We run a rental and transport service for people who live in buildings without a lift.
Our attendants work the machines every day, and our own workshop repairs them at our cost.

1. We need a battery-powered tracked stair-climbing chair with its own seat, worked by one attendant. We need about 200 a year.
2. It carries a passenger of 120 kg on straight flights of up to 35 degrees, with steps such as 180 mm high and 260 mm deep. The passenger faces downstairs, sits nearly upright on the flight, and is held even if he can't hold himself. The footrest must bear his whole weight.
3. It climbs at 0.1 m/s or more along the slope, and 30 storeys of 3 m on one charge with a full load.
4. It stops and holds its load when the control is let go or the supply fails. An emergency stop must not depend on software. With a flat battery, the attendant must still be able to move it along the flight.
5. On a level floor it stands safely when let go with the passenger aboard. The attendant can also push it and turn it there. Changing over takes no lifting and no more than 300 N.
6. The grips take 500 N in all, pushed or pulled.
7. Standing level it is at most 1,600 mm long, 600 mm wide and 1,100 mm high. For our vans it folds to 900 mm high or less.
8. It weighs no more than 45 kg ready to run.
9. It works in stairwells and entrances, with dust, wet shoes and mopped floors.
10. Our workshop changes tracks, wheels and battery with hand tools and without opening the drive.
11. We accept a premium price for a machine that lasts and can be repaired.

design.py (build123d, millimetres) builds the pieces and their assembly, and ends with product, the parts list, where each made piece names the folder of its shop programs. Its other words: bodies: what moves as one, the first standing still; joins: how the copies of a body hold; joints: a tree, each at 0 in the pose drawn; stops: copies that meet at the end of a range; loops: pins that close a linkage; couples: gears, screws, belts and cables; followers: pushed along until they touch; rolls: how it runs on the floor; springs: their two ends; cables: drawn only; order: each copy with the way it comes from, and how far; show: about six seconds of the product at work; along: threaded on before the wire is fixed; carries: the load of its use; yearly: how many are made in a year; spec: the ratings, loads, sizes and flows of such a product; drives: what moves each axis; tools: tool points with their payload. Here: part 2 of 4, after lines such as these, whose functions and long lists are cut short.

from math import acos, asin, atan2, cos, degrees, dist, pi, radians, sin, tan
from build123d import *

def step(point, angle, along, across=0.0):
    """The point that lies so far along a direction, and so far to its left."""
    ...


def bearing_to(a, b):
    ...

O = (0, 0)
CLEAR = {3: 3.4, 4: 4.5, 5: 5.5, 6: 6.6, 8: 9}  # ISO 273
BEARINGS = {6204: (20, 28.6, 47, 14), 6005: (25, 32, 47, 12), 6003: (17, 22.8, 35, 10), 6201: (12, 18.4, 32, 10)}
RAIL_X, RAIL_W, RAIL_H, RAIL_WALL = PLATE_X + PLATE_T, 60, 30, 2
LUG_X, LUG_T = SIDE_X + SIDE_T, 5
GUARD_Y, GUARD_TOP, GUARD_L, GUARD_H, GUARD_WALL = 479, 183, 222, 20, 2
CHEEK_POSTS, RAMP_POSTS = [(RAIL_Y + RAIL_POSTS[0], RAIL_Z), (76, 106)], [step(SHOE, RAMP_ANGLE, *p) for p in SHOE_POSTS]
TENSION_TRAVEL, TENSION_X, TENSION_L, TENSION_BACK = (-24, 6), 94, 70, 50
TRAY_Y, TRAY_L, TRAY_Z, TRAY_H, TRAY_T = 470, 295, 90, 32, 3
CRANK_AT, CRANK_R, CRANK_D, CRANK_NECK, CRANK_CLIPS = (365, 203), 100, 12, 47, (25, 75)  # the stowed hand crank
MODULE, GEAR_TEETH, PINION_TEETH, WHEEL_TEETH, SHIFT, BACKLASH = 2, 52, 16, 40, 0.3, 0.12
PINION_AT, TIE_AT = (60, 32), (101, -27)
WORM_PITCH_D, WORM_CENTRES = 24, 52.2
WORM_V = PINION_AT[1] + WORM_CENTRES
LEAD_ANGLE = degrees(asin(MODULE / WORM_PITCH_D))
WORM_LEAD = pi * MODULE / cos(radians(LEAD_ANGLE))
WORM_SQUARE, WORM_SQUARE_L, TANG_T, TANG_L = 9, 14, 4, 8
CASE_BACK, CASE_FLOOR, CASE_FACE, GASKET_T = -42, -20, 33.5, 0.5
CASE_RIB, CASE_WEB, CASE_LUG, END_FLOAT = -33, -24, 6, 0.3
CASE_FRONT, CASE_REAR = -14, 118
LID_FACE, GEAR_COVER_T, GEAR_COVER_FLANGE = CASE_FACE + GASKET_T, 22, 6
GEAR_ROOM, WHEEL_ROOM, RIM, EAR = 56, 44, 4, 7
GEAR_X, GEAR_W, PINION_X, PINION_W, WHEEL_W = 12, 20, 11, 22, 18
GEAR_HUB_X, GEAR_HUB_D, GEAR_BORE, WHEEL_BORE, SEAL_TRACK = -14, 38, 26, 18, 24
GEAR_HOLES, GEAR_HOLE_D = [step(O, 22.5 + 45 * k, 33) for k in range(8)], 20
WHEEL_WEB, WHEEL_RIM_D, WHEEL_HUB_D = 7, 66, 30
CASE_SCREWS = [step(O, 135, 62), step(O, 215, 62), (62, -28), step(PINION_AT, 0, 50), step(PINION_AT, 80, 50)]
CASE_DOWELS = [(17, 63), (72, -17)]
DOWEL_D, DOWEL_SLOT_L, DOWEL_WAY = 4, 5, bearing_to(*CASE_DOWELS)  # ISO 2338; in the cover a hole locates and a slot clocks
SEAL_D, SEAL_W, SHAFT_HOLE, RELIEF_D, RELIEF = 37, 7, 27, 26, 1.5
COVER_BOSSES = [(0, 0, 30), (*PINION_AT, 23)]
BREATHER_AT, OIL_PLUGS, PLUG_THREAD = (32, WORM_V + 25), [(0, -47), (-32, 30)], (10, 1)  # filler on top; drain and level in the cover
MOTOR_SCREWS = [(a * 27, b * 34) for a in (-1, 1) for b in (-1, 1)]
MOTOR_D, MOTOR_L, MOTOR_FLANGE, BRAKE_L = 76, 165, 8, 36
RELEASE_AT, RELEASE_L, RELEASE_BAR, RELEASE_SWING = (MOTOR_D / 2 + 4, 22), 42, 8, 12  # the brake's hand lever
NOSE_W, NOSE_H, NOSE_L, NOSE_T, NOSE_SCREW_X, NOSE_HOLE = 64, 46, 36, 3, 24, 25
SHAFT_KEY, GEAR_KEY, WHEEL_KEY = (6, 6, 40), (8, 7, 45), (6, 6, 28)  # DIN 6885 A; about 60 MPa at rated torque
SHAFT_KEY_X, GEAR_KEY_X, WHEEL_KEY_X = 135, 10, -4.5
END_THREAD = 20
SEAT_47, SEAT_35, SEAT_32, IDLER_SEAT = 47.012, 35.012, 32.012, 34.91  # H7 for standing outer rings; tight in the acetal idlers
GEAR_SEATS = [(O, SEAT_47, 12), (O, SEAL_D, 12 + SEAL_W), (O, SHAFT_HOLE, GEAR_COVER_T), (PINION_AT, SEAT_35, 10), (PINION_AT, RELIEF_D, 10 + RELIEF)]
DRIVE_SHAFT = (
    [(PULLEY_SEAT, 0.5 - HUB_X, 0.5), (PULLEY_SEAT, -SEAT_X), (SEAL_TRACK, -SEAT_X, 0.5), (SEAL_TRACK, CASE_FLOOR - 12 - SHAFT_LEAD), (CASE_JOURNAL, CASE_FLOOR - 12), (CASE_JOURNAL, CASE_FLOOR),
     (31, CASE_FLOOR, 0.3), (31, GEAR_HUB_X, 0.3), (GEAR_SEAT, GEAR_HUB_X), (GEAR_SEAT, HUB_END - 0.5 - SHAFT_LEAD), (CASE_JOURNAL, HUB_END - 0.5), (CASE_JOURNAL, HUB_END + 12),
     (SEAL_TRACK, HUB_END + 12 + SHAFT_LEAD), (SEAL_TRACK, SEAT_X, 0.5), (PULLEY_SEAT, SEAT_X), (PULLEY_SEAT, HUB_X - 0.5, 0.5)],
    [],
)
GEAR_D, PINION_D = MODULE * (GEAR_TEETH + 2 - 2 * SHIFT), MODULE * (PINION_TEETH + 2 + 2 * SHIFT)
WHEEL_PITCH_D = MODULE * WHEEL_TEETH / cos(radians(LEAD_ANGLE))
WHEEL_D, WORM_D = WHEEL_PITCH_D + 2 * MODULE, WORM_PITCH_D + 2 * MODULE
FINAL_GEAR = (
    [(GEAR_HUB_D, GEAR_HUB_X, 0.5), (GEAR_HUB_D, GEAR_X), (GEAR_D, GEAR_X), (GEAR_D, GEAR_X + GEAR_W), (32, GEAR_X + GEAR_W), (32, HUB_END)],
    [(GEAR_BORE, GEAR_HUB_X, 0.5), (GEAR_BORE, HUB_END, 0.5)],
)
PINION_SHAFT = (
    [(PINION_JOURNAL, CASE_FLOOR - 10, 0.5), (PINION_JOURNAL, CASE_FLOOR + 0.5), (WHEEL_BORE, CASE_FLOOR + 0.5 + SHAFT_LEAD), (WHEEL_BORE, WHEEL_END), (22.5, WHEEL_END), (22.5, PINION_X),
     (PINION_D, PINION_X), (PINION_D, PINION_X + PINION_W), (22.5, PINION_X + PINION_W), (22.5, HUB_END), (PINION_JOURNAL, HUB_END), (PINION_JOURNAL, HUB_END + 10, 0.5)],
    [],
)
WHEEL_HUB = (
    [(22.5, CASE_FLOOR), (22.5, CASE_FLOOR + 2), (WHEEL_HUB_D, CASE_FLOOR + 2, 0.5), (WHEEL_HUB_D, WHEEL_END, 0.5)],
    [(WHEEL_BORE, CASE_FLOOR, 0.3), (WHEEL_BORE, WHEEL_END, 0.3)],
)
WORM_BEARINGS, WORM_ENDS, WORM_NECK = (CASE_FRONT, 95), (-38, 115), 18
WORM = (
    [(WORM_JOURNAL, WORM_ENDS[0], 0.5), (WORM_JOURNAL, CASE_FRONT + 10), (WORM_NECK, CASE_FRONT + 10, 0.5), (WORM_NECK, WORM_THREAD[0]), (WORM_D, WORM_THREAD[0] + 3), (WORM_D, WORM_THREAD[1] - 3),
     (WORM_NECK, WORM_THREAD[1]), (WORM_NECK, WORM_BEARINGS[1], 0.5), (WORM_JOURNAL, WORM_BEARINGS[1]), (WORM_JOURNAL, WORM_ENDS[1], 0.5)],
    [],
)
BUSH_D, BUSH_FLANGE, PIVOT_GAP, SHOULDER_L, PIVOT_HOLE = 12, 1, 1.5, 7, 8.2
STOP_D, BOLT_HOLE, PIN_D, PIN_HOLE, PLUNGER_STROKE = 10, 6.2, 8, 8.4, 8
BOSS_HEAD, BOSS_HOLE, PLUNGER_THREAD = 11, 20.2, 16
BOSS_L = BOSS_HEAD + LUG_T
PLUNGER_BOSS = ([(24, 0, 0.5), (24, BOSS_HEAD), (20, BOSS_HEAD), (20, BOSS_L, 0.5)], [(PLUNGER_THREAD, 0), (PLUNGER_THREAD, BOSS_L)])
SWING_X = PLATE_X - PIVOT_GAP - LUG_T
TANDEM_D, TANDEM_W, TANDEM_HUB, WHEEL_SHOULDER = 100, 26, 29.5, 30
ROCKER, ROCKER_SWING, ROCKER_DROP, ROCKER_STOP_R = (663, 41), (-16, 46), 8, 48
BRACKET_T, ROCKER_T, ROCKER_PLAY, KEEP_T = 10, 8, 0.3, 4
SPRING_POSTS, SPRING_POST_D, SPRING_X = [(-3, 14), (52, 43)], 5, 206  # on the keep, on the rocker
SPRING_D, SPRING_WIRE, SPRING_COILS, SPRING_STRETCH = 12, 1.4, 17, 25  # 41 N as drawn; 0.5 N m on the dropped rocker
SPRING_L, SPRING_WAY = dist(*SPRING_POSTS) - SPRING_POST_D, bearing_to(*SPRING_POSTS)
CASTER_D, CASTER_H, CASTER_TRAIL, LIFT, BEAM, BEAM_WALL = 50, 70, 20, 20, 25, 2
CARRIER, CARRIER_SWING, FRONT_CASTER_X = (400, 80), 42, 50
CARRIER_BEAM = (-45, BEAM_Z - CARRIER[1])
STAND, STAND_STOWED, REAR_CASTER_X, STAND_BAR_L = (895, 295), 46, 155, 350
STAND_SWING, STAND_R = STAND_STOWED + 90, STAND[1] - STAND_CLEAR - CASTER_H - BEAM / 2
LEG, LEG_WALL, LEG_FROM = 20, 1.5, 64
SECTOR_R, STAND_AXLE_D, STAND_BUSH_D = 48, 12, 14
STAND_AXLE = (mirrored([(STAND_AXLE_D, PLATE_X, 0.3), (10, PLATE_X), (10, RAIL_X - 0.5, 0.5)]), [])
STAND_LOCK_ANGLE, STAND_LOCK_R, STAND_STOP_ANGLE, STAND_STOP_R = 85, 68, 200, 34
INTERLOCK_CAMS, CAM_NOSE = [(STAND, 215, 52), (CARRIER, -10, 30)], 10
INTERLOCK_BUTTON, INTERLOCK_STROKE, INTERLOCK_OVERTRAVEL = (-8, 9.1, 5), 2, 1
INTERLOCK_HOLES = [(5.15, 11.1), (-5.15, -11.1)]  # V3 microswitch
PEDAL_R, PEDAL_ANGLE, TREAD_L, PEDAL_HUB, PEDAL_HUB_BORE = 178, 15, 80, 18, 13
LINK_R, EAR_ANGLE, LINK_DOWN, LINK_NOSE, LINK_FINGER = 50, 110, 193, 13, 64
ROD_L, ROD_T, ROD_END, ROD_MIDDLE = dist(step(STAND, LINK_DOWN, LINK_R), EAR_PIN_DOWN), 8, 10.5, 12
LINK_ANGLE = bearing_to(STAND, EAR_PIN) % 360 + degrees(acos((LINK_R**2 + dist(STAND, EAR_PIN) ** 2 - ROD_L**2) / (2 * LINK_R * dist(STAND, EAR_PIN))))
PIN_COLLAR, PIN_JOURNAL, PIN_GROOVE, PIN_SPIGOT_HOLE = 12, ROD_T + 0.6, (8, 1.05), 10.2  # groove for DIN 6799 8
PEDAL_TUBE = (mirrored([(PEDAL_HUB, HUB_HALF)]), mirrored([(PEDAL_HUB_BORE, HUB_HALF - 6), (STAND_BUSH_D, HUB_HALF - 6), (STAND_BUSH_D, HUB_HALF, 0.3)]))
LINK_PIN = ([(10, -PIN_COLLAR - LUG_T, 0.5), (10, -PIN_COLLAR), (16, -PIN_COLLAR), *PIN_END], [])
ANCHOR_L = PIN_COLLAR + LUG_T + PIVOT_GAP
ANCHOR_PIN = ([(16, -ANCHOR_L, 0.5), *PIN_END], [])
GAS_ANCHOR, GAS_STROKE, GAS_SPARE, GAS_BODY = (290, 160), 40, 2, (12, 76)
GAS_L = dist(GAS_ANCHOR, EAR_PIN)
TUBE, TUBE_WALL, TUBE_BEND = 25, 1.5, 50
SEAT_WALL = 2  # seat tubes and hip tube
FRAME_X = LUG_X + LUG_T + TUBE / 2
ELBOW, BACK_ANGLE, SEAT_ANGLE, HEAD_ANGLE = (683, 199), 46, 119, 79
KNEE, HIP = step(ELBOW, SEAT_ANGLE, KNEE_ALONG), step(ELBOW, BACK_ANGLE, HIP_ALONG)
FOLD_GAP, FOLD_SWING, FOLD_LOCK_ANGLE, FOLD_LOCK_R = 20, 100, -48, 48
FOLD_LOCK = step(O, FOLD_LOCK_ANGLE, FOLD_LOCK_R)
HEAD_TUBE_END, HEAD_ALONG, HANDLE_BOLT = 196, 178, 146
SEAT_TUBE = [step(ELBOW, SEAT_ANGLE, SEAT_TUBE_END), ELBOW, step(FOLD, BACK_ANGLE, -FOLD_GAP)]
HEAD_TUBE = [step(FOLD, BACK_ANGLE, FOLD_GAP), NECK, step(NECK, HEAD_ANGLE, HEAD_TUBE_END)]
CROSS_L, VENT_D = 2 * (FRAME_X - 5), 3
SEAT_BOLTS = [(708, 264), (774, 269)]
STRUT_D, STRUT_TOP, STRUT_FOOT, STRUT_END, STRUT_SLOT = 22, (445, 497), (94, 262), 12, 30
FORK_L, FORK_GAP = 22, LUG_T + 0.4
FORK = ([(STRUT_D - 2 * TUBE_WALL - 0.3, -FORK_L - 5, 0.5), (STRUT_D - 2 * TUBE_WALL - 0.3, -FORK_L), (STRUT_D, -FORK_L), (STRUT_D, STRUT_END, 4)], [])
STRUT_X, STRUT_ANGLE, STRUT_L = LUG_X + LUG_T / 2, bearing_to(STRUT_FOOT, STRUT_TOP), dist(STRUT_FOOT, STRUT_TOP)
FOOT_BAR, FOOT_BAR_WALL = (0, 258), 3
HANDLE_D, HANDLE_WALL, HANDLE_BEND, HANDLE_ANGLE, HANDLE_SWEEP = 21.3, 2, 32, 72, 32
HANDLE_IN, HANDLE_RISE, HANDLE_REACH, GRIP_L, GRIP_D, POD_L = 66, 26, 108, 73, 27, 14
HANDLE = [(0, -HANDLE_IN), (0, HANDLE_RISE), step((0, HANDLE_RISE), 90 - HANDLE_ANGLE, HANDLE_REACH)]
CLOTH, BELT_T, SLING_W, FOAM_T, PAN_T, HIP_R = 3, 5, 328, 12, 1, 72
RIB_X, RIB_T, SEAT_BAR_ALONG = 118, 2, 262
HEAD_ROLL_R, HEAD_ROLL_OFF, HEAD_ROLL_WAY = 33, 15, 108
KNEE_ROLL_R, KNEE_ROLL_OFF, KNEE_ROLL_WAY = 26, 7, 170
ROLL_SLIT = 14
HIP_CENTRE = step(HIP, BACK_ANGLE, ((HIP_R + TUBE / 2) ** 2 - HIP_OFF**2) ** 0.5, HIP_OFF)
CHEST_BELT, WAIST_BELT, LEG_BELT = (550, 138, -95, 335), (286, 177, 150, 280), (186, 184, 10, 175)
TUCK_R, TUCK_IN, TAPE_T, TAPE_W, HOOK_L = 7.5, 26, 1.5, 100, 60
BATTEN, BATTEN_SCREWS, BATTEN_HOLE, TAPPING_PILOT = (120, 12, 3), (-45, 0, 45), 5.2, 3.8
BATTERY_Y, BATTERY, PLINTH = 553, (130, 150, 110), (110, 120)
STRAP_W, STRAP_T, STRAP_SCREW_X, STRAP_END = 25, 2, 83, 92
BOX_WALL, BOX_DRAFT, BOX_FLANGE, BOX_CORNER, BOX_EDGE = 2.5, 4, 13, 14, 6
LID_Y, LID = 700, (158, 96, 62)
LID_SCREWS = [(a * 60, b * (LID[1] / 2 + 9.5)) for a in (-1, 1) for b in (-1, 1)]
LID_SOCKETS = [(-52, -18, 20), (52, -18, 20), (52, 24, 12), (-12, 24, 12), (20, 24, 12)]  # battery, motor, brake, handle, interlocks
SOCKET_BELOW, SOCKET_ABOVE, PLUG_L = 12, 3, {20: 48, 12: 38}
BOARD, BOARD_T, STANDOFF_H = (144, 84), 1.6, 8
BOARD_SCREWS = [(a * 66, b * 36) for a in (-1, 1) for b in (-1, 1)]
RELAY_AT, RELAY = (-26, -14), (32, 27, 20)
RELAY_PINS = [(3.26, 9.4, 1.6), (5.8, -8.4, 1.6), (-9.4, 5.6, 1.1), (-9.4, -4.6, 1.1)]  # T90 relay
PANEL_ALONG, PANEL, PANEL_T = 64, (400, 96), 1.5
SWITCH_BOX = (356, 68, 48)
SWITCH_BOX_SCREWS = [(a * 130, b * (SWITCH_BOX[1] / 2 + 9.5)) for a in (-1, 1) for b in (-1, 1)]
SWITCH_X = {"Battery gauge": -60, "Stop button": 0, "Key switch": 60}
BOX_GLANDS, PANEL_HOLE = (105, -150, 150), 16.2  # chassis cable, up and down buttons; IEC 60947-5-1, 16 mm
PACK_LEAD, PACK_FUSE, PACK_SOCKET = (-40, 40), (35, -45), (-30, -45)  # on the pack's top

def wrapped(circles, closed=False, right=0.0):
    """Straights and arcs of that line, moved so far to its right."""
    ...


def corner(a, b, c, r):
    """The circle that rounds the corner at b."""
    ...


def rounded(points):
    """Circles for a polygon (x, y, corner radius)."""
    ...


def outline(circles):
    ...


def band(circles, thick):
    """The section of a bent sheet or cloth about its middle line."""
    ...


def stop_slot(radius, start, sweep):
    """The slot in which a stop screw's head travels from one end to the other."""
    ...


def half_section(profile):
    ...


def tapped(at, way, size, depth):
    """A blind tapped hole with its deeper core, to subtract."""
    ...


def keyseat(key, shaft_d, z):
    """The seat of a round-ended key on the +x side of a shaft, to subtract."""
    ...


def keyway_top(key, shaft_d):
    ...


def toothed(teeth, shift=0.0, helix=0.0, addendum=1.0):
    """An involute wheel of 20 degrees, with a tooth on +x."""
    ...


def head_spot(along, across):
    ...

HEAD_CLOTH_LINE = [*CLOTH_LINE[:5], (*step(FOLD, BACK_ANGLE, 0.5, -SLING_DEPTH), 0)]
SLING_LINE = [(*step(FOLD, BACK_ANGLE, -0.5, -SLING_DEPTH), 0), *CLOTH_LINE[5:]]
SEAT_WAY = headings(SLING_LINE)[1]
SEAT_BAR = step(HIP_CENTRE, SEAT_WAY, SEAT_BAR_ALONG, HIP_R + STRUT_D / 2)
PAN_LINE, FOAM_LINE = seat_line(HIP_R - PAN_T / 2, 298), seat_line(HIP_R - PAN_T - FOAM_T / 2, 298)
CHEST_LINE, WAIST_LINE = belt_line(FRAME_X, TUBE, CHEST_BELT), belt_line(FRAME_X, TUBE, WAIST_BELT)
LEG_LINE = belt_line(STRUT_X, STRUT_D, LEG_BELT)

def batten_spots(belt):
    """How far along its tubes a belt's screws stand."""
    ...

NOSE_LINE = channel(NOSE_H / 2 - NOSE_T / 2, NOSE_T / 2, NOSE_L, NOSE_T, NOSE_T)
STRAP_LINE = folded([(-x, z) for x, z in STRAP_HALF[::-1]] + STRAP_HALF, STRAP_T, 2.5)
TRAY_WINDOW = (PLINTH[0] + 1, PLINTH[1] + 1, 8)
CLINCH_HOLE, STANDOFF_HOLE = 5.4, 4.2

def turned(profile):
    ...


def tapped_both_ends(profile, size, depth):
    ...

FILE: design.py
def make_rocker_keep():
    """Ties pivot and stop pin outside the rocker, and anchors the spring"""
    stop = (0, ROCKER_STOP_R)
    with BuildPart() as keep:
        with BuildSketch():
            add(outline([(4, 0, 13), (*stop, 8)]))
            for d, spot in ((PIVOT_HOLE, O), (BOLT_HOLE, stop), (4, SPRING_POSTS[0])):
                with Locations(spot):
                    Circle(d / 2, mode=Mode.SUBTRACT)
        extrude(amount=KEEP_T)
    return keep.part


def make_rocker_spring():
    """Its hooks go through the holes of the two posts; drawn as a plain tube"""
    return ring(SPRING_D - 2 * SPRING_WIRE, SPRING_D, SPRING_L)


# ================= Gearbox
def make_drive_shaft():
    with BuildPart() as shaft:
        add(tapped_both_ends(DRIVE_SHAFT, 8, END_THREAD))
        add([keyseat(SHAFT_KEY, 20, -SHAFT_KEY_X), keyseat(SHAFT_KEY, 20, SHAFT_KEY_X), keyseat(GEAR_KEY, GEAR_BORE, GEAR_KEY_X)], mode=Mode.SUBTRACT)
    return shaft.part


def make_final_gear():
    with BuildPart() as gear:
        with BuildSketch(Plane.XY.offset(GEAR_X)):
            add(toothed(GEAR_TEETH, -SHIFT))
            Circle(15, mode=Mode.SUBTRACT)
            with Locations(*GEAR_HOLES):
                Circle(GEAR_HOLE_D / 2, mode=Mode.SUBTRACT)
        extrude(amount=GEAR_W)
        revolve(half_section(([(min(d, GEAR_HUB_D + 2), *rest) for d, *rest in FINAL_GEAR[0]], FINAL_GEAR[1])), Axis.Z)
        Box(keyway_top(GEAR_KEY, GEAR_BORE), GEAR_KEY[0], 2 * LID_FACE, align=(Align.MIN, Align.CENTER, Align.CENTER), mode=Mode.SUBTRACT)
    return gear.part


def make_pinion_shaft():
    with BuildPart() as shaft:
        revolve(half_section(([p for p in PINION_SHAFT[0] if p[0] < PINION_D], [])), Axis.Z)
        extrude(Plane.XY.offset(PINION_X) * toothed(PINION_TEETH, SHIFT), PINION_W, dir=(0, 0, 1))
        add(keyseat(WHEEL_KEY, WHEEL_BORE, WHEEL_KEY_X), mode=Mode.SUBTRACT)
    return shaft.part


def make_worm_wheel():
    """The bought set's throated wheel. Its flanks wrap the worm; they are drawn as plain helical ones"""
    twist = degrees(WHEEL_W * tan(radians(LEAD_ANGLE)) / (WHEEL_PITCH_D / 2))
    with BuildPart() as wheel:
        face = Pos(0, 0, -WHEEL_W / 2) * Rot(0, 0, -twist / 2) * toothed(WHEEL_TEETH, helix=LEAD_ANGLE, addendum=1.4)
        add(Solid.extrude_linear_with_rotation(face, (0, 0, -WHEEL_W / 2), (0, 0, WHEEL_W), twist))
        Torus(WORM_CENTRES, WORM_CENTRES - WHEEL_D / 2, mode=Mode.SUBTRACT)
        with Locations(*[(0, 0, s * (WHEEL_W + WHEEL_WEB) / 2) for s in (-1, 1)]):
            Cylinder(WHEEL_RIM_D / 2, WHEEL_W, mode=Mode.SUBTRACT)
        Hole(WHEEL_HUB_D / 2 - 1)
        revolve(half_section(WHEEL_HUB), Axis.Z)
        Box(keyway_top(WHEEL_KEY, WHEEL_BORE), WHEEL_KEY[0], -2 * CASE_FLOOR, align=(Align.MIN, Align.CENTER, Align.CENTER), mode=Mode.SUBTRACT)
    return wheel.part


WORM_ROOT_D = WORM_PITCH_D - 2.5 * MODULE
WORM_GROOVE = WORM_LEAD / 2 + BACKLASH - 2.5 * MODULE * tan(radians(20))  # width at the root


def make_worm():
    """The bought set's hardened and ground worm shaft: right-handed, one start; a square for the hand crank in front, a slot for the motor's tang behind."""
    with BuildPart() as worm:
        revolve(half_section(WORM), Axis.Z)
        root, rise = WORM_ROOT_D / 2, (WORM_D - WORM_ROOT_D) / 2 + 0.4
        wide = WORM_GROOVE / 2 + rise * tan(radians(20))
        section = Face(Wire.make_polygon([(root, 0, -WORM_GROOVE / 2), (root + rise, 0, -wide), (root + rise, 0, wide), (root, 0, WORM_GROOVE / 2)]))
        groove = Solid.sweep(section, Wire([Edge.make_helix(WORM_LEAD, WORM_LEAD, root)]), is_frenet=True)
        for k in range(-4, 4):
            add(Pos(0, 0, PINION_AT[0] + k * WORM_LEAD) * groove, mode=Mode.SUBTRACT)
        with Locations((0, 0, WORM_ENDS[0])), PolarLocations(WORM_SQUARE / 2 + 2, 4):
            Box(4, 14, 2 * WORM_SQUARE_L, mode=Mode.SUBTRACT)
        with Locations((0, 0, WORM_ENDS[1])):
            Box(14, TANG_T + 0.04, 2 * TANG_L, mode=Mode.SUBTRACT)
    return worm.part


def gear_room():
    with BuildSketch() as room:
        Circle(GEAR_ROOM)
        with Locations(PINION_AT):
            Circle(WHEEL_ROOM)
    return room.face()


def gear_cover_outline():
    ears = [(*p, EAR) for p in CASE_SCREWS]
    belly, shoulder = (0, 0, GEAR_ROOM + RIM), (*PINION_AT, WHEEL_ROOM + RIM + 1)
    return outline([ears[0], belly, ears[1], belly, ears[2], shoulder, ears[3], shoulder, ears[4]])


def bearing_seats(face, way):
    """The rooms for the drive shaft's bearing and seal and the pinion's bearing, to subtract."""
    return [Solid.make_cylinder(d / 2, depth, Plane((*at, face), z_dir=(0, 0, way))) for at, d, depth in GEAR_SEATS]


def case_line(lug=True):
    """The case's outline, through the torque lug or beside it."""
    ears, belly, fillet_r = [(*p, EAR) for p in CASE_SCREWS], GEAR_ROOM + RIM, 8.5
    throat = (CASE_FRONT - fillet_r, ((belly + fillet_r) ** 2 - (CASE_FRONT - fillet_r) ** 2) ** 0.5 + 0.01, -fillet_r)
    top = rounded([(CASE_REAR, 0, 0), (CASE_REAR, WORM_V + 40, 3), (98, WORM_V + 40, 6), (80, BREATHER_AT[1], 12), (CASE_FRONT, BREATHER_AT[1], 2), (CASE_FRONT, 0, 0)])[1:-1]
    corner_ = [(*TIE_AT, CASE_REAR - TIE_AT[0])] if lug else [(*CASE_SCREWS[2], EAR + 1), (CASE_REAR - 12, 22, 12)]
    return [ears[0], (0, 0, belly), ears[1], (0, 0, belly), *corner_, *top, throat]


def rib_line():
    """On the case's back: ribs from the bearing bosses to the faces for motor and nose guard."""
    front, rear, top = CASE_FRONT, CASE_REAR, BREATHER_AT[1]
    motor = rounded([(70, 10, 0), (rear, WORM_V - 46, 3), (rear, WORM_V + 40, 3), (99, WORM_V + 40, 3), (99, 70, 12), (8, 44, 0)])[1:-1]
    nose = rounded([(99, 70, 0), (8, 44, 9), (8, top - 14, 3), (front, top - 14, 2), (front, 28, 0)])[1:-1]
    return [COVER_BOSSES[0], *motor, *nose, (front - 9, 33, -9)]


def make_gear_case():
    with BuildPart() as case:
        for line, low, high in ((case_line(False), CASE_LUG, CASE_FACE), (case_line(), CASE_WEB, CASE_LUG), (rib_line(), CASE_RIB, CASE_WEB), (COVER_BOSSES, CASE_BACK, CASE_RIB)):
            extrude(Plane.XY.offset(low) * outline(line), high - low, dir=(0, 0, 1))
        with Locations(Plane((*BREATHER_AT, 0), z_dir=(0, 1, 0))):
            Hole(PLUG_THREAD[0] / 2, BREATHER_AT[1] - WORM_V)
        extrude(Plane.XY.offset(CASE_FLOOR) * gear_room(), CASE_FACE - CASE_FLOOR, dir=(0, 0, 1), mode=Mode.SUBTRACT)
        add(bearing_seats(CASE_FLOOR, -1), mode=Mode.SUBTRACT)
        with Locations(Plane.YZ), Locations((WORM_V, 0)):
            Hole(SEAT_32 / 2)
        with Locations(TIE_AT):
            Hole(8.1)
        with Locations(*[(*p, CASE_FACE) for p in CASE_DOWELS]):
            Hole(DOWEL_D / 2, 7)
        add([tapped((*p, CASE_FACE), (0, 0, -1), 5, 12) for p in CASE_SCREWS], mode=Mode.SUBTRACT)
        add([tapped((CASE_REAR, WORM_V + v, w), (-1, 0, 0), 5, 12) for w, v in MOTOR_SCREWS], mode=Mode.SUBTRACT)
        add([tapped((CASE_FRONT, WORM_V, s * NOSE_SCREW_X), (1, 0, 0), 6, 15) for s in (-1, 1)], mode=Mode.SUBTRACT)
    return case.part


def make_gear_cover():
    with BuildPart() as cover:
        extrude(gear_cover_outline(), GEAR_COVER_FLANGE, dir=(0, 0, 1))
        extrude(outline(COVER_BOSSES), GEAR_COVER_T, dir=(0, 0, 1))
        add(bearing_seats(0, 1), mode=Mode.SUBTRACT)
        for d, spots in ((CLEAR[5], CASE_SCREWS), (DOWEL_D, CASE_DOWELS[:1]), (PLUG_THREAD[0], OIL_PLUGS)):
            with Locations(*spots):
                Hole(d / 2)
        with BuildSketch(), Locations(CASE_DOWELS[1]):
            SlotOverall(DOWEL_SLOT_L, DOWEL_D, rotation=DOWEL_WAY)
        extrude(amount=GEAR_COVER_FLANGE, mode=Mode.SUBTRACT)
    return cover.part


def make_gasket():
    with BuildPart() as gasket:
        with BuildSketch():
            add(gear_cover_outline())
            add(gear_room(), mode=Mode.SUBTRACT)
            for d, spots in ((CLEAR[5], CASE_SCREWS), (CLEAR[4], CASE_DOWELS)):
                with Locations(*spots):
                    Circle(d / 2, mode=Mode.SUBTRACT)
        extrude(amount=GASKET_T)
    return gasket.part


def make_nose_guard():
    """Keeps the worm's front bearing in, and guards the crank cap."""
    with BuildPart() as guard:
        extrude(Plane.XZ * band(NOSE_LINE, NOSE_T), NOSE_W / 2, both=True)
        with Locations(Plane.YX):
            CounterSinkHole(NOSE_HOLE / 2, NOSE_HOLE / 2 + 1, NOSE_T, 90)
        with Locations((0, -NOSE_SCREW_X), (0, NOSE_SCREW_X)):
            Hole(CLEAR[6] / 2)
    return guard.part


# ================= Floor wheels and anti-tip bar
def make_caster_ear():
    """Drawn lowered. Its arm takes the push rod or the gas spring; its cam presses an interlock switch while stowed."""
    _, cam_angle, cam_r = INTERLOCK_CAMS[1]
    pin = step(O, EAR_ANGLE, LINK_R)
    with BuildPart() as ear:
        with BuildSketch():
            add(outline([(*CARRIER_BEAM, 20), (0, 0, 18), (*step(O, cam_angle + CARRIER_SWING, cam_r - CAM_NOSE), CAM_NOSE), (*pin, LINK_NOSE), (-52, 26, -19)]))
            for d, spot in ((PIVOT_HOLE, O), (PIN_SPIGOT_HOLE, pin)):
                with Locations(spot):
                    Circle(d / 2, mode=Mode.SUBTRACT)
        extrude(amount=LUG_T)
    return ear.part


def make_link_pin():
    """Welded into ears and pedal lever; z = 0 is the collar's face."""
    return turned(LINK_PIN)


def make_anchor_pin():
    """Holds the gas spring's eye on the inner plate."""
    with BuildPart() as pin:
        revolve(half_section(ANCHOR_PIN), Axis.Z)
        add(tapped((0, 0, -ANCHOR_L), (0, 0, 1), 6, 13), mode=Mode.SUBTRACT)
    return pin.part


def make_push_rod():
    with BuildPart() as rod:
        with BuildSketch():
            middle = (ROD_L / 2, 0, ROD_MIDDLE)
            add(outline([(0, 0, ROD_END), middle, (ROD_L, 0, ROD_END), middle]))
            with Locations(O, (ROD_L, 0)):
                Circle(BUSH_D / 2, mode=Mode.SUBTRACT)
        extrude(amount=ROD_T)
    return rod.part


def make_pedal_lever():
    """A bell crank, drawn raised: the tread's arm, and the crank, whose finger meets the stop bar."""
    pin = step(O, LINK_ANGLE, LINK_R)
    with BuildPart() as lever:
        with BuildSketch():
            hub = (0, 0, 20)
            add(outline([(*step(O, LINK_ANGLE, 36, -LINK_NOSE - 20), -20), (*step(O, LINK_ANGLE, LINK_FINGER), LINK_NOSE), (*step(O, (LINK_ANGLE + PEDAL_ANGLE) / 2 + 180, 44), -16), (*step(O, PEDAL_ANGLE, PEDAL_R), 12), hub]))
            for d, spot in ((PEDAL_HUB + 0.2, O), (PIN_SPIGOT_HOLE, pin)):
                with Locations(spot):
                    Circle(d / 2, mode=Mode.SUBTRACT)
        extrude(amount=LUG_T)
    return lever.part


def make_pedal_hub():
    return turned(PEDAL_TUBE)


def make_pedal_tread():
    return round_tube(HANDLE_D, TREAD_L, HANDLE_WALL)


def make_stand_axle():
    """Anti-tip bar and pedal turn on it."""
    return tapped_both_ends(STAND_AXLE, 6, 16)


def make_plunger_boss():
    """Welded into sector and leaves, to give a plunger one diameter of thread."""
    return turned(PLUNGER_BOSS)


def square_tube(size, wall, length, stems=()):
    with BuildPart() as tube:
        with BuildSketch():
            RectangleRounded(size, size, 2 * wall)
            RectangleRounded(size - 2 * wall, size - 2 * wall, wall, mode=Mode.SUBTRACT)
        extrude(amount=length / 2, both=True)
        for z in stems:
            with Locations(Plane.YZ), Locations((0, z)):
                Hole(5.25)
    return tube.part


def make_caster_beam():
    return square_tube(BEAM, BEAM_WALL, 2 * SWING_X, (-FRONT_CASTER_X, FRONT_CASTER_X))


def make_anti_tip_bar():
    return square_tube(BEAM, BEAM_WALL, STAND_BAR_L, (-REAR_CASTER_X, REAR_CASTER_X))


LEG_L = STAND_R - BEAM / 2 - LEG_FROM


def make_anti_tip_leg():
    return square_tube(LEG, LEG_WALL, LEG_L)


def make_sector():
    """Head of a leg: a seat for the plunger, a stop slot, and the cam that presses the interlock switch while stowed."""
    with BuildPart() as sector:
        with BuildSketch():
            _, cam_angle, cam_r = INTERLOCK_CAMS[0]
            cam = (*step(O, cam_angle - STAND_STOWED, cam_r - CAM_NOSE), CAM_NOSE)
            lock = step(O, STAND_LOCK_ANGLE - STAND_STOWED, STAND_LOCK_R)
            add(outline([(LEG_FROM + 26, 0, 12), (*lock, 15), (0, 0, SECTOR_R), cam, (0, 0, SECTOR_R)]))
            add(outline(rounded([(22, -26, 6), (54, -14, 6), (54, 16, 6), (22, 36, 6)])), mode=Mode.SUBTRACT)
            Circle(STAND_BUSH_D / 2, mode=Mode.SUBTRACT)
            with Locations(lock):
                Circle(BOSS_HOLE / 2, mode=Mode.SUBTRACT)
            add(stop_slot(STAND_STOP_R, STAND_STOP_ANGLE - STAND_STOWED, STAND_SWING), mode=Mode.SUBTRACT)
        extrude(amount=LUG_T)
    return sector.part


# ================= Seat
def bent_tube(points, d, wall, radius):
    with BuildPart() as tube:
        path = Wire(wrapped([(*points[0], 0), corner(*points, radius), (*points[2], 0)]))
        with BuildSketch(Plane(points[0], z_dir=step(O, bearing_to(*points[:2]), 1))):
            Circle(d / 2)
            Circle(d / 2 - wall, mode=Mode.SUBTRACT)
        sweep(path=path)
    return tube.part


def back_pilot(along):
    """The pilot for a batten's screw in the rear wall of a back tube, to subtract."""
    return Solid.make_cylinder(TAPPING_PILOT / 2, TUBE, Plane(step(ELBOW, BACK_ANGLE, along), z_dir=step(O, BACK_ANGLE - 90, 1)))


def make_seat_tube():
    with BuildPart() as tube:
        add(bent_tube(SEAT_TUBE, TUBE, SEAT_WALL, TUBE_BEND))
        add([back_pilot(along) for along in batten_spots(WAIST_BELT)], mode=Mode.SUBTRACT)
    return tube.part


def make_head_tube():
    with BuildPart() as tube:
        add(bent_tube(HEAD_TUBE, TUBE, TUBE_WALL, TUBE_BEND))
        with Locations(head_spot(HANDLE_BOLT, 0)):
            Hole(BOLT_HOLE / 2)
        add([back_pilot(along) for along in batten_spots(CHEST_BELT)], mode=Mode.SUBTRACT)
    return tube.part


HANDLE_HOLE = HEAD_TUBE_END - HANDLE_BOLT


def make_handle():
    """Two cross holes, so that one handle serves left and right."""
    with BuildPart() as handle:
        add(bent_tube(HANDLE, HANDLE_D, HANDLE_WALL, HANDLE_BEND))
        with Locations(*[Pos(0, -HANDLE_HOLE) * Rot(0, s * HANDLE_SWEEP, 0) for s in (-1, 1)]):
            Cylinder(BOLT_HOLE / 2, HANDLE_D + 2, mode=Mode.SUBTRACT)
    return handle.part


def round_tube(d, length, wall=TUBE_WALL):
    with BuildPart() as tube:
        Cylinder(d / 2, length)
        Cylinder(d / 2 - wall, length, mode=Mode.SUBTRACT)
    return tube.part


def coped_tube(wall):
    """Coped at both ends to the side tubes, and vented for welding."""
    with BuildPart() as tube:
        add(round_tube(TUBE, CROSS_L, wall))
        with Locations(Plane.YZ), Locations((0, -FRAME_X), (0, FRAME_X)):
            Cylinder(TUBE / 2, TUBE + 2, mode=Mode.SUBTRACT)
        with Locations(Plane.YZ.offset(TUBE / 2)):
            Hole(VENT_D / 2, 4)
    return tube.part


def make_cross_tube():
    return coped_tube(TUBE_WALL)


def make_hip_tube():
    return coped_tube(SEAT_WALL)


def make_cross_bar():
    """Carries the front of the seat pan."""
    return round_tube(STRUT_D, 2 * LUG_X)


def make_footrest_bar():
    """Bears the passenger's whole weight, even on its middle."""
    return round_tube(STRUT_D, 2 * LUG_X, FOOT_BAR_WALL)


def make_strut():
    with BuildPart() as strut:
        add(round_tube(STRUT_D, STRUT_L - 2 * FORK_L))
        with Locations(Plane.YZ.offset(STRUT_D / 2)), Locations(*[(0, along - STRUT_L / 2) for along in batten_spots(LEG_BELT)]):
            Hole(TAPPING_PILOT / 2, 4)
    return strut.part


def make_strut_end():
    """A fork that closes the strut and straddles knee lug or foot cheek."""
    with BuildPart() as fork:
        revolve(half_section(FORK), Axis.Z)
        with BuildSketch(Plane.YZ):
            with Locations((0, STRUT_END)):
                SlotOverall(2 * STRUT_SLOT, FORK_GAP, rotation=90)
        extrude(amount=STRUT_D, both=True, mode=Mode.SUBTRACT)
        with Locations(Plane.XZ):
            Hole(BOLT_HOLE / 2)
    return fork.part


def make_foot_cheek():
    with BuildPart() as cheek:
        with BuildSketch():
            shin = rounded([(*STRUT_FOOT, 0), (-17, 273, 15), (-4, 205, 60), (30, 137, 60), (64, 92, 40), (120, 18, 0)])[1:-1]
            calf = rounded([(140, 40, 0), (88, 122, 40), (42, 190, 40), (36, 244, 16), (*step(STRUT_FOOT, -90, 12), 0)])[1:-1]
            add(outline([(*STRUT_FOOT, 12), *shin, (*CHEEK_POSTS[0], 12), *calf]))
            for d, spots in ((CLEAR[6], CHEEK_POSTS), (BOLT_HOLE, [STRUT_FOOT]), (5, [FOOT_BAR])):
                with Locations(*spots):
                    Circle(d / 2, mode=Mode.SUBTRACT)
        extrude(amount=LUG_T)
    return cheek.part


def make_seat_lug():
    with BuildPart() as lug:
        with BuildSketch():
            add(outline([(*SEAT_BOLTS[0], 12), (*SEAT_BOLTS[1], 14), (*step(HIP, 0, 16, -9), 4), (*step(HIP, 0, -16, -9), 4)]))
            with Locations(HIP):
                Circle(TUBE / 2, mode=Mode.SUBTRACT)
            with Locations(*SEAT_BOLTS):
                Circle(CLEAR[8] / 2, mode=Mode.SUBTRACT)
        extrude(amount=LUG_T)
    return lug.part


def make_knee_lug():
    """Takes the strut and the seat's cross bar."""
    with BuildPart() as lug:
        with BuildSketch():
            add(outline([(*STRUT_TOP, 12), (535, 474, 8), (566, 480, 9), (534, 507, 8)]))
            with Locations(STRUT_TOP):
                Circle(BOLT_HOLE / 2, mode=Mode.SUBTRACT)
        extrude(amount=LUG_T)
    return lug.part


def make_seat_rib():
    """Stands under the pan, from the hip tube to the cross bar"""
    under = lambda along, depth: step(HIP_CENTRE, SEAT_WAY, along, HIP_R + depth)
    front = SEAT_BAR_ALONG - STRUT_D / 2
    with BuildPart() as rib:
        with BuildSketch():
            Polygon(under(-39, 0), under(front, 0), SEAT_BAR, under(front, STRUT_D), under(-26, STRUT_D), under(-39, 10), align=None)
            for d, spot in ((TUBE, HIP), (STRUT_D, SEAT_BAR)):
                with Locations(spot):
                    Circle(d / 2, mode=Mode.SUBTRACT)
        extrude(amount=RIB_T)
    return rib.part


def make_lower_leaf():
    """Straddles the end of a seat tube; x runs up the back from the pivot."""
    with BuildPart() as leaf:
        with BuildSketch():
            add(outline([(-38, 14, 3), (-38, -24, 3), (*FOLD_LOCK, 15), (23, -10, -5), (0, 0, 17)]))
            with Locations((-FOLD_GAP, 0)):
                Rectangle(30, TUBE, align=(Align.MAX, Align.CENTER), mode=Mode.SUBTRACT)
            for d, spot in ((PIVOT_HOLE, O), (BOSS_HOLE, FOLD_LOCK)):
                with Locations(spot):
                    Circle(d / 2, mode=Mode.SUBTRACT)
        extrude(amount=LUG_T)
    return leaf.part


def make_upper_leaf():
    """Straddles the end of a head tube. Upright, its tail bears on the seat tube; folded, its nose does. The plunger rides on its sector, and snaps in as the back comes up."""
    with BuildPart() as leaf:
        with BuildSketch():
            nose = [(*step(O, -FOLD_SWING, a - FOLD_GAP, TUBE / 2 + 0.05), 0) for a in (-4, 1)]
            heel = -TUBE / 2 - 0.05
            folded_lock = step(O, FOLD_LOCK_ANGLE - FOLD_SWING, FOLD_LOCK_R)
            add(outline([*nose, (0, 0, 15), (-17, heel, 0), (-38, heel - 2, 2), (*folded_lock, 6.5), (0, 0, FOLD_LOCK_R + 6), (*FOLD_LOCK, 10), (39, 15.5, 3)]))
            add(outline(rounded([(-24, -24, 4), (-10, -38, 10), (16, -38, 5), (12, -20, 5)])), mode=Mode.SUBTRACT)
            with Locations((FOLD_GAP, 0)):
                Rectangle(30, TUBE, align=(Align.MIN, Align.CENTER), mode=Mode.SUBTRACT)
            for d, spot in ((BUSH_D, O), (PIN_HOLE, FOLD_LOCK)):
                with Locations(spot):
                    Circle(d / 2, mode=Mode.SUBTRACT)
        extrude(amount=LUG_T)
    return leaf.part


def sheet_along(line, thick, width):
    with BuildPart() as sheet:
        extrude(band(line, thick), width / 2, both=True)
    return sheet.part


def make_seat_pan():
    return sheet_along(PAN_LINE, PAN_T, 2 * LUG_X)


def make_seat_foam():
    return sheet_along(FOAM_LINE, FOAM_T, SLING_W)


def make_head_cloth():
    """From a sleeve round the head roll down to the fold."""
    return sheet_along(HEAD_CLOTH_LINE, CLOTH, SLING_W)


def make_sling():
    """One quilted length of coated cloth, from the fold to the calves."""
    return sheet_along(SLING_LINE, CLOTH, SLING_W)


def belt_along(line, belt, tube_x):
    with BuildPart() as strip:
        extrude(band(line, BELT_T), belt[1] / 2, both=True)
        with Locations(Plane.XZ.offset(TUBE)), Locations(*[(s * tube_x, z) for s in (-1, 1) for z in BATTEN_SCREWS]):
            Hole(BATTEN_HOLE / 2, TUBE)
    return strip.part

def make_chest_belt():
    return belt_along(CHEST_LINE, CHEST_BELT, FRAME_X)


def make_waist_belt():
    return belt_along(WAIST_LINE, WAIST_BELT, FRAME_X)


def make_leg_belt():
    return belt_along(LEG_LINE, LEG_BELT, STRUT_X)


def loop_tape(line, beyond=0):
    """Sewn on the outside of a long flap, from its end round the tuck to where the short flap ends."""
    end, tuck, _, _, short = line
    off = (BELT_T + TAPE_T) / 2
    return sheet_along([(end[0], end[1] - off, 0), (*tuck[:2], tuck[2] - off), (short[0] + beyond, tuck[1] + TUCK_R + off, 0)], TAPE_T, TAPE_W)


def make_batten():
    """Clamps a belt, and with it the cloth that is sewn on, to a tube"""
    with BuildPart() as batten:
        Box(*BATTEN, align=(Align.CENTER, Align.CENTER, Align.MIN))
        with Locations(*[(x, 0) for x in BATTEN_SCREWS]):
            Hole(BATTEN_HOLE / 2)
    return batten.part


def bolster(radius, off):
    """A slit foam profile that is pushed over a cross tube."""
    with BuildPart() as roll:
        with BuildSketch():
            with Locations((off, 0)):
                Circle(radius)
            Circle(TUBE / 2, mode=Mode.SUBTRACT)
            Rectangle(radius, ROLL_SLIT, align=(Align.MAX, Align.CENTER), mode=Mode.SUBTRACT)
        extrude(amount=SLING_W / 2, both=True)
    return roll.part


def make_head_roll():
    return bolster(HEAD_ROLL_R, HEAD_ROLL_OFF)


def make_knee_roll():
    return bolster(KNEE_ROLL_R, KNEE_ROLL_OFF)


# ================= Electrics
def make_switch_plate():
    """Braces the head tubes and closes the switch box."""
    with BuildPart() as plate:
        with BuildSketch():
            RectangleRounded(*PANEL, 5)
            with Locations(*SWITCH_BOX_SCREWS):
                Circle(2, mode=Mode.SUBTRACT)
        extrude(amount=PANEL_T)
    return plate.part


def box_body(size, wall=0.0):
    """The inside of a formed box, or with a wall its outside."""
    with BuildPart() as body:
        with BuildSketch():
            RectangleRounded(size[0] + 2 * wall, size[1] + 2 * wall, BOX_CORNER + wall)
        extrude(amount=size[2] + wall, taper=BOX_DRAFT)
        fillet(body.faces().sort_by(Axis.Z)[-1].edges(), BOX_EDGE + wall)
    return body.part


def formed_box(size, screws, holes):
    with BuildPart() as box:
        with BuildSketch():
            Rectangle(size[0] + 2 * (BOX_FLANGE + 1), size[1] + 2 * (BOX_FLANGE + 1))
        extrude(amount=BOX_WALL)
        add(box_body(size, BOX_WALL))
        add(box_body(size), mode=Mode.SUBTRACT)
        for x, y, d in [(x, y, CLEAR[4]) for x, y in screws] + holes:
            with Locations((x, y)):
                Hole(d / 2)
    return box.part


LID_HOLES = [(x, y, d + 0.2) for x, y, d in LID_SOCKETS]
SWITCH_HOLES = [(x, 0, PANEL_HOLE) for x in SWITCH_X.values()] + [(x, 0, 12.2) for x in BOX_GLANDS]


def make_controller_lid():
    return formed_box(LID, LID_SCREWS, LID_HOLES)


def make_switch_box():
    return formed_box(SWITCH_BOX, SWITCH_BOX_SCREWS, SWITCH_HOLES)


def make_battery_strap():
    with BuildPart() as strap:
        extrude(Plane.XZ * band(STRAP_LINE, STRAP_T), STRAP_W / 2, both=True)
        with Locations((-STRAP_SCREW_X, 0), (STRAP_SCREW_X, 0)):
            Hole(CLEAR[4] / 2)
    return strap.part


def make_board():
    """Stop relay with precharge, two half bridges, brake switch and microcontroller"""
    with BuildPart() as board:
        with BuildSketch():
            RectangleRounded(*BOARD, 8)
            with Locations(*BOARD_SCREWS):
                Circle(1.6, mode=Mode.SUBTRACT)
            for x, y, d in RELAY_PINS:
                with Locations(step(RELAY_AT, 0, x, y)):
                    Circle(d / 2, mode=Mode.SUBTRACT)
        extrude(amount=BOARD_T)
    return board.part


# ================= Bought parts
UP = (Align.CENTER, Align.CENTER, Align.MIN)
DOWN = (Align.CENTER, Align.CENTER, Align.MAX)
RIB_GRIP = 0.06  # plugs and clips hold by soft barbed ribs about 1 over size, drawn as a plain shank


def hexagon(flats, z, high):
    return Solid.extrude(Face(Wire.make_polygon([(*step(O, 60 * k, flats / 3**0.5), z) for k in range(6)])), (0, 0, high))


def socket_head(outside, key, depth):
    with BuildPart() as screw:
        revolve(half_section((outside, [])), Axis.Z)
        add(hexagon(key, outside[-1][1], -depth), mode=Mode.SUBTRACT)
    return screw.part


def make_cap_screw(size, length):
    head, key = {3: (5.5, 2.5), 4: (7, 3), 5: (8.5, 4), 6: (10, 5), 8: (13, 6)}[size]
    return socket_head([(size, -length, 0.1 * size), (size, 0), (head, 0), (head, size, 0.1 * size)], key, 0.55 * size)


def make_button_screw(size, length):
    head, high, key = {4: (7.6, 2.2, 2.5), 5: (9.5, 2.75, 3), 6: (10.5, 3.3, 4), 8: (14, 4.4, 5)}[size]
    return socket_head([(size, -length, 0.1 * size), (size, 0), (head, 0), (head, 0.15 * high), (0.9 * head, 0.4 * high), (0.5 * head, high)], key, 0.55 * high)


def make_countersunk_screw(size, length):
    return socket_head([(size, -length, 0.1 * size), (size, -0.62 * size), (2.24 * size, 0)], {4: 2.5, 6: 4, 8: 5}[size], 0.38 * size)


def make_tapping_screw():
    with BuildPart() as screw:
        revolve(half_section(([(1, -16), (4.8, -12.16), (4.8, 0), (9.1, 0), (9.1, 2.3), (6.1, 3.98)], [])), Axis.Z)
        with Locations((0, 0, 3.98)):
            Box(4.6, 1, 4, mode=Mode.SUBTRACT)
            Box(1, 4.6, 4, mode=Mode.SUBTRACT)
    return screw.part


def make_e_clip():
    with BuildPart() as clip:
        add(ring(PIN_GROOVE[0], 16, 1))
        Box(8, 7, 2, align=(Align.MIN, Align.CENTER, Align.CENTER), mode=Mode.SUBTRACT)
    return clip.part


def make_spring_post(thread_l, reach):
    with BuildPart() as post:
        revolve(half_section(([(4, -thread_l, 0.4), (4, 0), (SPRING_POST_D, 0), (SPRING_POST_D, reach + 5, 0.5)], [])), Axis.Z)
        add(hexagon(7, 0, 3))
        with Locations((0, 0, reach)):
            Cylinder(1, SPRING_POST_D + 1, rotation=(0, 90, 0), mode=Mode.SUBTRACT)
    return post.part


def make_oil_plug(high):
    return socket_head([(PLUG_THREAD[0], -GEAR_COVER_FLANGE, 0.6), (PLUG_THREAD[0], 0), (14, 0), (14, high, 0.5)], 5, 3.5)


def make_shoulder_screw(length, thread):
    return socket_head([(8, -length - thread, 0.6), (8, -length), (9.97, -length), (9.97, 0), (16, 0), (16, 7, 1.2)], 5, 3.5)


def make_lock_nut(size):
    flats, hexed, high = {4: (7, 3.2, 5), 6: (10, 5.2, 7), 8: (13, 6.8, 9.2), 10: (16, 8.4, 11.4)}[size]
    with BuildPart() as nut:
        add(hexagon(flats, 0, hexed))
        Cylinder(0.45 * flats, high, align=UP)
        Hole(size / 2)
    return nut.part


def make_hexagon_bolt():
    with BuildPart() as bolt:
        revolve(half_section(([(6, -TENSION_L, 0.6), (6, 0)], [])), Axis.Z)
        add(hexagon(10, 0, 4))
    return bolt.part


def make_thin_nut(size):
    flats, high = {6: (10, 3.2), 12: (18, 6), 16: (24, 8), 20: (26, 6)}[size]
    with BuildPart() as nut:
        add(hexagon(flats, 0, high))
        Hole(size / 2)
    return nut.part


def ring(bore, outside, high):
    return turned(([(outside, 0), (outside, high)], [(bore, 0), (bore, high)]))


def make_inner_ring(number):
    bore, race, _, width = BEARINGS[number]
    return ring(bore, race, width)


def make_outer_ring(number):
    _, race, outside, width = BEARINGS[number]
    return turned(([(outside, 0, 0.3), (outside, width, 0.3)], [(race + 0.6, 0), (race + 0.6, width)]))


def make_shaft_seal(shaft, outside):
    lip = [(outside - 3, 0), (outside - 3, 5), (shaft + 3, 5), (shaft + 3, 1.5), (shaft, 1.5), (shaft, 2.5), (shaft + 1.5, SEAL_W)]
    return turned(([(outside + 0.2, 0, 0.5), (outside + 0.2, SEAL_W, 0.5)], lip))


def make_flanged_bush(bore, outside, flange_d, flange, length):
    return turned(([(outside, -length, 0.3), (outside, 0), (flange_d, 0), (flange_d, flange)], [(bore, -length), (bore, flange)]))


def make_crank_cap():
    """Its lip snaps into the countersink behind the guard."""
    lip = [(NOSE_HOLE - 0.4, -2.9), (NOSE_HOLE + 1, -2.6), (NOSE_HOLE, -2.05), (NOSE_HOLE, 0)]
    return turned(([*lip, (32, 0), (32, 27, 3)], [(20, -2.9), (20, 23), (0, 23)]))


def make_key(key):
    with BuildPart() as part:
        with BuildSketch():
            SlotOverall(key[2], key[0])
        extrude(amount=key[1])
    return part.part


def make_dowel():
    return turned(([(DOWEL_D, 0, 0.4), (DOWEL_D, 12, 0.4)], []))


def make_clinch_nut():
    return turned(([(CLINCH_HOLE, -0.9), (CLINCH_HOLE, 0), (7.9, 0), (7.9, 2)], [(4, -0.9), (4, 2)]))


def make_stud():
    return turned(([(4, 0), (4, 12, 0.45)], []))


def make_standoff():
    return ring(3, STANDOFF_HOLE, STANDOFF_H)


def make_gland():
    with BuildPart() as gland:
        revolve(half_section(([(12, -8), (12, 5.5), (16.7, 5.5), (16.7, 17), (11.7, 22)], [])), Axis.Z)
        add(hexagon(15, 0, 3.5))
        Hole(3.25)
    return gland.part


def make_socket(size):
    """A keyed round panel socket; the plug's ring screws onto its barrel."""
    with BuildPart() as socket:
        revolve(half_section(([(size, -SOCKET_BELOW), (size, 0), (size + 6, 0), (size + 6, SOCKET_ABOVE), (size, SOCKET_ABOVE), (size, SOCKET_ABOVE + 9)], [])), Axis.Z)
        with Locations((0, 0, SOCKET_ABOVE + 9)):
            Hole(size / 2 - 2, 7)
    return socket.part


def make_plug(size):
    tail = [(size + 2, 14), (size + 2, PLUG_L[size] - 12), (0.75 * size, PLUG_L[size])]
    return turned(([(size + 6, 0, 0.5), (size + 6, 14, 0.5), *tail], [(size, 0), (size, 10), (0, 10)]))


def make_plunger_body():
    with BuildPart() as body:
        Cylinder(PLUNGER_THREAD / 2, BOSS_L, align=DOWN)
        Cylinder(PLUNGER_THREAD / 2, 20, align=UP)
        add(hexagon(19, 0, 6))
        Hole(PIN_D / 2 + 0.03)
        with Locations((0, 0, 2)):
            Cylinder(6, 3 + PLUNGER_STROKE, align=UP, mode=Mode.SUBTRACT)
    return body.part


def make_plunger_pin():
    tip = -BOSS_L - PLUNGER_STROKE
    return turned(([(PIN_D, tip, 0.8), (PIN_D, 2), (11.8, 2), (11.8, 5), (PIN_D, 5), (PIN_D, 20.2), (16, 20.2), (16, 28), (25, 32), (25, 38, 1.5)], []))


def eye(x):
    """The eye of a gas spring, with its pin along z."""
    return Pos(x, 0, -ROD_T / 2) * ring(10.05, 17, ROD_T)


def make_gas_cylinder():
    """x runs from its eye to the rod's."""
    along = Plane.YZ.offset
    with BuildPart() as cylinder:
        add(eye(0))
        add([Solid.make_cylinder(3.5, GAS_BODY[0] - 6, along(6)), Solid.make_cylinder(7.5, GAS_BODY[1] - GAS_BODY[0], along(GAS_BODY[0]))])
        add([Solid.make_cylinder(6, GAS_STROKE + 6, along(GAS_BODY[1] - GAS_STROKE - 14)), Solid.make_cylinder(3.03, 10, along(GAS_BODY[1] - 9))], mode=Mode.SUBTRACT)
    return cylinder.part


def make_gas_rod():
    """Drawn just short of its end: it holds the stowed carrier against the stop screws."""
    along, piston = Plane.YZ.offset, GAS_BODY[1] - 14 - GAS_SPARE
    with BuildPart() as rod:
        add(eye(GAS_L))
        add([Solid.make_cylinder(3, GAS_L - 6 - piston, along(piston)), Solid.make_cylinder(5.95, 6, along(piston))])
    return rod.part


def make_tandem_wheel():
    a, b = TANDEM_HUB - TANDEM_W - 1, TANDEM_HUB - 1
    with BuildPart() as wheel:
        outside = [(22, 0), (24, a + 5), (66, a + 5), (72, a), (TANDEM_D, a), (TANDEM_D, b), (72, b), (66, b - 5), (28, b - 5), (24, TANDEM_HUB)]
        revolve(half_section((outside, [(10.05, 0), (10.05, TANDEM_HUB)])), Axis.Z)
        fillet([e for e in wheel.edges().filter_by(GeomType.CIRCLE) if e.radius > TANDEM_D / 2 - 1], 9)
    return wheel.part


CASTER_AXLE = (0, CASTER_TRAIL, CASTER_H - CASTER_D / 2)


def make_caster_stem():
    """z points from the beam to the floor."""
    return turned(([(10, -BEAM - 13, 0.8), (10, 0), (36, 0), (36, 8), (10, 8), (10, 14.2), (16, 14.2), (16, 17)], []))


def make_caster_fork():
    with BuildPart() as fork:
        extrude(Plane.YZ * outline([(*CASTER_AXLE[1:], 8), (-11, 11, 2), (11, 11, 2)]), 13.5, both=True)
        with Locations((0, 0, 14)):
            Box(22, 100, 60, align=UP, mode=Mode.SUBTRACT)
        with Locations((0, 0, 8.1)):
            Cylinder(19, 5.9, align=UP)
        with Locations(CASTER_AXLE):
            Cylinder(4, 27, rotation=(0, 90, 0))
        Hole(5.05)
    return fork.part


def make_caster_wheel():
    with BuildPart() as wheel:
        with Locations(CASTER_AXLE):
            Cylinder(CASTER_D / 2, 21.6, rotation=(0, 90, 0))
        fillet(wheel.edges().filter_by(GeomType.CIRCLE), 5)
        with Locations(CASTER_AXLE):
            Cylinder(4.05, 22, rotation=(0, 90, 0), mode=Mode.SUBTRACT)
    return wheel.part


def make_square_plug():
    with BuildPart() as plug:
        with BuildSketch():
            RectangleRounded(BEAM, BEAM, 2 * BEAM_WALL)
        extrude(amount=4)
        with BuildSketch():
            RectangleRounded(BEAM - 2 * BEAM_WALL + RIB_GRIP, BEAM - 2 * BEAM_WALL + RIB_GRIP, BEAM_WALL)
        extrude(amount=-11)
    return plug.part


def make_beam_plug():
    with BuildPart() as plug:
        Box(RAIL_W, GUARD_H, 3, align=UP)
        Box(RAIL_W - 2 * GUARD_WALL + RIB_GRIP, GUARD_H - 2 * GUARD_WALL + RIB_GRIP, 11, align=DOWN)
    return plug.part


def make_round_plug():
    ribs = TUBE - 2 * SEAT_WALL + RIB_GRIP
    return turned(([(ribs, -12, 1), (ribs, 0), (TUBE, 0), (TUBE, 5, 2)], []))


def make_thumb_button():
    """Clamped round the handle ahead of the grip; the button leans toward the thumb on +x."""
    with BuildPart() as pod:
        Cylinder(GRIP_D / 2 + 1, POD_L, align=UP)
        with Locations((HANDLE_D / 2 + 1, 0, POD_L)):
            Box(15, 20, POD_L + 8, align=(Align.MIN, Align.CENTER, Align.MAX))
        with Locations((HANDLE_D / 2 + 16, 0, 2)):
            Cylinder(7, 6, rotation=(0, 90, 0))
        Hole(HANDLE_D / 2)
    return pod.part


def make_grip():
    return turned(([(GRIP_D, 3 - GRIP_L, 1), (GRIP_D, 3, 2)], [(HANDLE_D, 3 - GRIP_L), (HANDLE_D, 0), (0, 0)]))


MOTOR_SPIGOT = CASE_REAR - WORM_BEARINGS[1] - 10 - END_FLOAT


def make_motor_stator():
    with BuildPart() as stator:
        with BuildSketch():
            RectangleRounded(66, 80, 6)
            with Locations(*MOTOR_SCREWS):
                Circle(CLEAR[5] / 2, mode=Mode.SUBTRACT)
        extrude(amount=MOTOR_FLANGE)
        Cylinder(15.97, MOTOR_SPIGOT, align=DOWN)
        Cylinder(13, MOTOR_SPIGOT, align=DOWN, mode=Mode.SUBTRACT)
        with Locations((0, 0, MOTOR_FLANGE)):
            Cylinder(MOTOR_D / 2, MOTOR_L - MOTOR_FLANGE, align=UP)
        with Locations((MOTOR_D / 2 + 4, 0, MOTOR_L - 28)):
            Box(22, 26, 30)  # terminal box
        with Locations((0, 0, 14)):
            Cylinder(26, MOTOR_L - 28, align=UP, mode=Mode.SUBTRACT)
        Hole(6.03)
    return stator.part


def make_motor_rotor():
    with BuildPart() as rotor:
        revolve(half_section(([(12, -2.5), (12, 14.2), (16, 14.2), (16, 20), (51, 20), (51, MOTOR_L - 40), (28, MOTOR_L - 36), (28, MOTOR_L - 20), (16, MOTOR_L - 20), (16, MOTOR_L - 14.2), (12, MOTOR_L - 14.2), (12, MOTOR_L + 12)], [])), Axis.Z)
        with Locations((0, 0, -2.5)):
            Box(11, TANG_T, TANG_L, align=DOWN)
    return rotor.part


def make_brake():
    up, along = RELEASE_AT
    with BuildPart() as brake:
        Cylinder(MOTOR_D / 2, BRAKE_L, align=UP)
        chamfer(brake.edges().sort_by(Axis.Z)[-1], 2)
        Cylinder(31, 9, align=UP, mode=Mode.SUBTRACT)
        Cylinder(8, 14, align=UP, mode=Mode.SUBTRACT)
        with Locations((22, 0, BRAKE_L)):
            Cylinder(6, 6, align=UP)  # lead's outlet
        with Locations((0, -up - 4, along)):
            Box(20, 22, 22)
        pivot = Plane((0, -up, along), x_dir=(0, -1, 0), z_dir=(1, 0, 0))
        fan = [(*step(O, a, 20), RELEASE_BAR / 2 + 0.02) for a in (-RELEASE_SWING, 0)]
        extrude(pivot * outline([(0, 0, RELEASE_BAR / 2 + 0.02), *fan]), RELEASE_BAR / 2 + 0.2, both=True, mode=Mode.SUBTRACT)
        with Locations(pivot):
            Cylinder(2.55, 17, mode=Mode.SUBTRACT)
    return brake.part


def make_brake_lever():
    """Frees the brake while it is held back; the brake's own springs return it."""
    with BuildPart() as lever:
        extrude(Plane.YZ * outline([(0, z, RELEASE_BAR / 2) for z in (0, RELEASE_L)]), RELEASE_BAR / 2, both=True)
        Cylinder(2.5, 16, rotation=(0, 90, 0))
        with Locations((0, 0, RELEASE_L)):
            Sphere(11)
    return lever.part


def make_hand_crank():
    """Fits the worm's square, and its neck carries the arm clear of the gear case; x runs along its arm, z from the socket to the handle."""
    with BuildPart() as crank:
        Cylinder(CRANK_D / 2, CRANK_R, rotation=(0, 90, 0), align=UP)
        with Locations((0, 0, 8)):
            Cylinder(8, CRANK_NECK + 8, align=DOWN)
        with Locations((CRANK_R, 0, -8)):
            Cylinder(9, 74, align=UP)
        fillet(crank.edges().sort_by(Axis.Z)[-1], 5)
        with Locations((0, 0, -CRANK_NECK)):
            Box(WORM_SQUARE + 0.1, WORM_SQUARE + 0.1, WORM_SQUARE_L, align=UP, mode=Mode.SUBTRACT)
    return crank.part


def make_brake_disc():
    return ring(12, 60, 8.4)


def make_battery():
    with BuildPart() as pack:
        Box(*BATTERY, align=UP)
        fillet(pack.edges().filter_by(Axis.Z) + pack.edges().group_by(Axis.Z)[-1], 8)
        with BuildSketch():
            RectangleRounded(*PLINTH, TRAY_WINDOW[2])
        extrude(amount=-TRAY_T)
        with Locations((0, 0, BATTERY[2])):
            with Locations(PACK_LEAD):
                Cylinder(9, 10, align=UP)  # lead's outlet
            with Locations(PACK_FUSE):
                Box(30, 16, 8, align=UP)  # fuse under its cap
            with Locations(PACK_SOCKET):
                Cylinder(13, 3, align=UP)  # charging socket
                Cylinder(9.5, 24, mode=Mode.SUBTRACT)
    return pack.part


def make_panel_switch(head):
    """A 16 mm panel switch; head: the diameters and heights of what stands out."""
    with BuildPart() as switch:
        revolve(half_section(([(15, -24), (15, -12), (16, -12), (16, 0), *head], [])), Axis.Z)
        with Locations((-4, 0, -24), (4, 0, -24)):
            Box(0.8, 3, 6, align=DOWN)
    return switch.part


def make_battery_gauge():
    return make_panel_switch([(30, 0), (30, 6, 1.5)])


def make_stop_button():
    return make_panel_switch([(22, 0), (22, 6), (16, 6), (16, 12), (32, 14), (32, 19), (22, 22)])


def make_key_switch():
    with BuildPart() as switch:
        add(make_panel_switch([(22, 0), (22, 5, 1)]))
        with Locations((0, 0, 5)):
            Box(2.5, 18, 20, align=UP)
    return switch.part


def make_microswitch():
    with BuildPart() as switch:
        Box(16, 28, 10, align=UP)
        with Locations(INTERLOCK_BUTTON):
            Cylinder(2.03, 8, rotation=(0, 90, 0), mode=Mode.SUBTRACT)
        with Locations(Vector(INTERLOCK_BUTTON) + (1, 0, 0)):
            Cylinder(2.8, INTERLOCK_STROKE + 2 + INTERLOCK_OVERTRAVEL, rotation=(0, 90, 0), align=UP, mode=Mode.SUBTRACT)
        with Locations(*INTERLOCK_HOLES):
            Hole(1.55)
    return switch.part
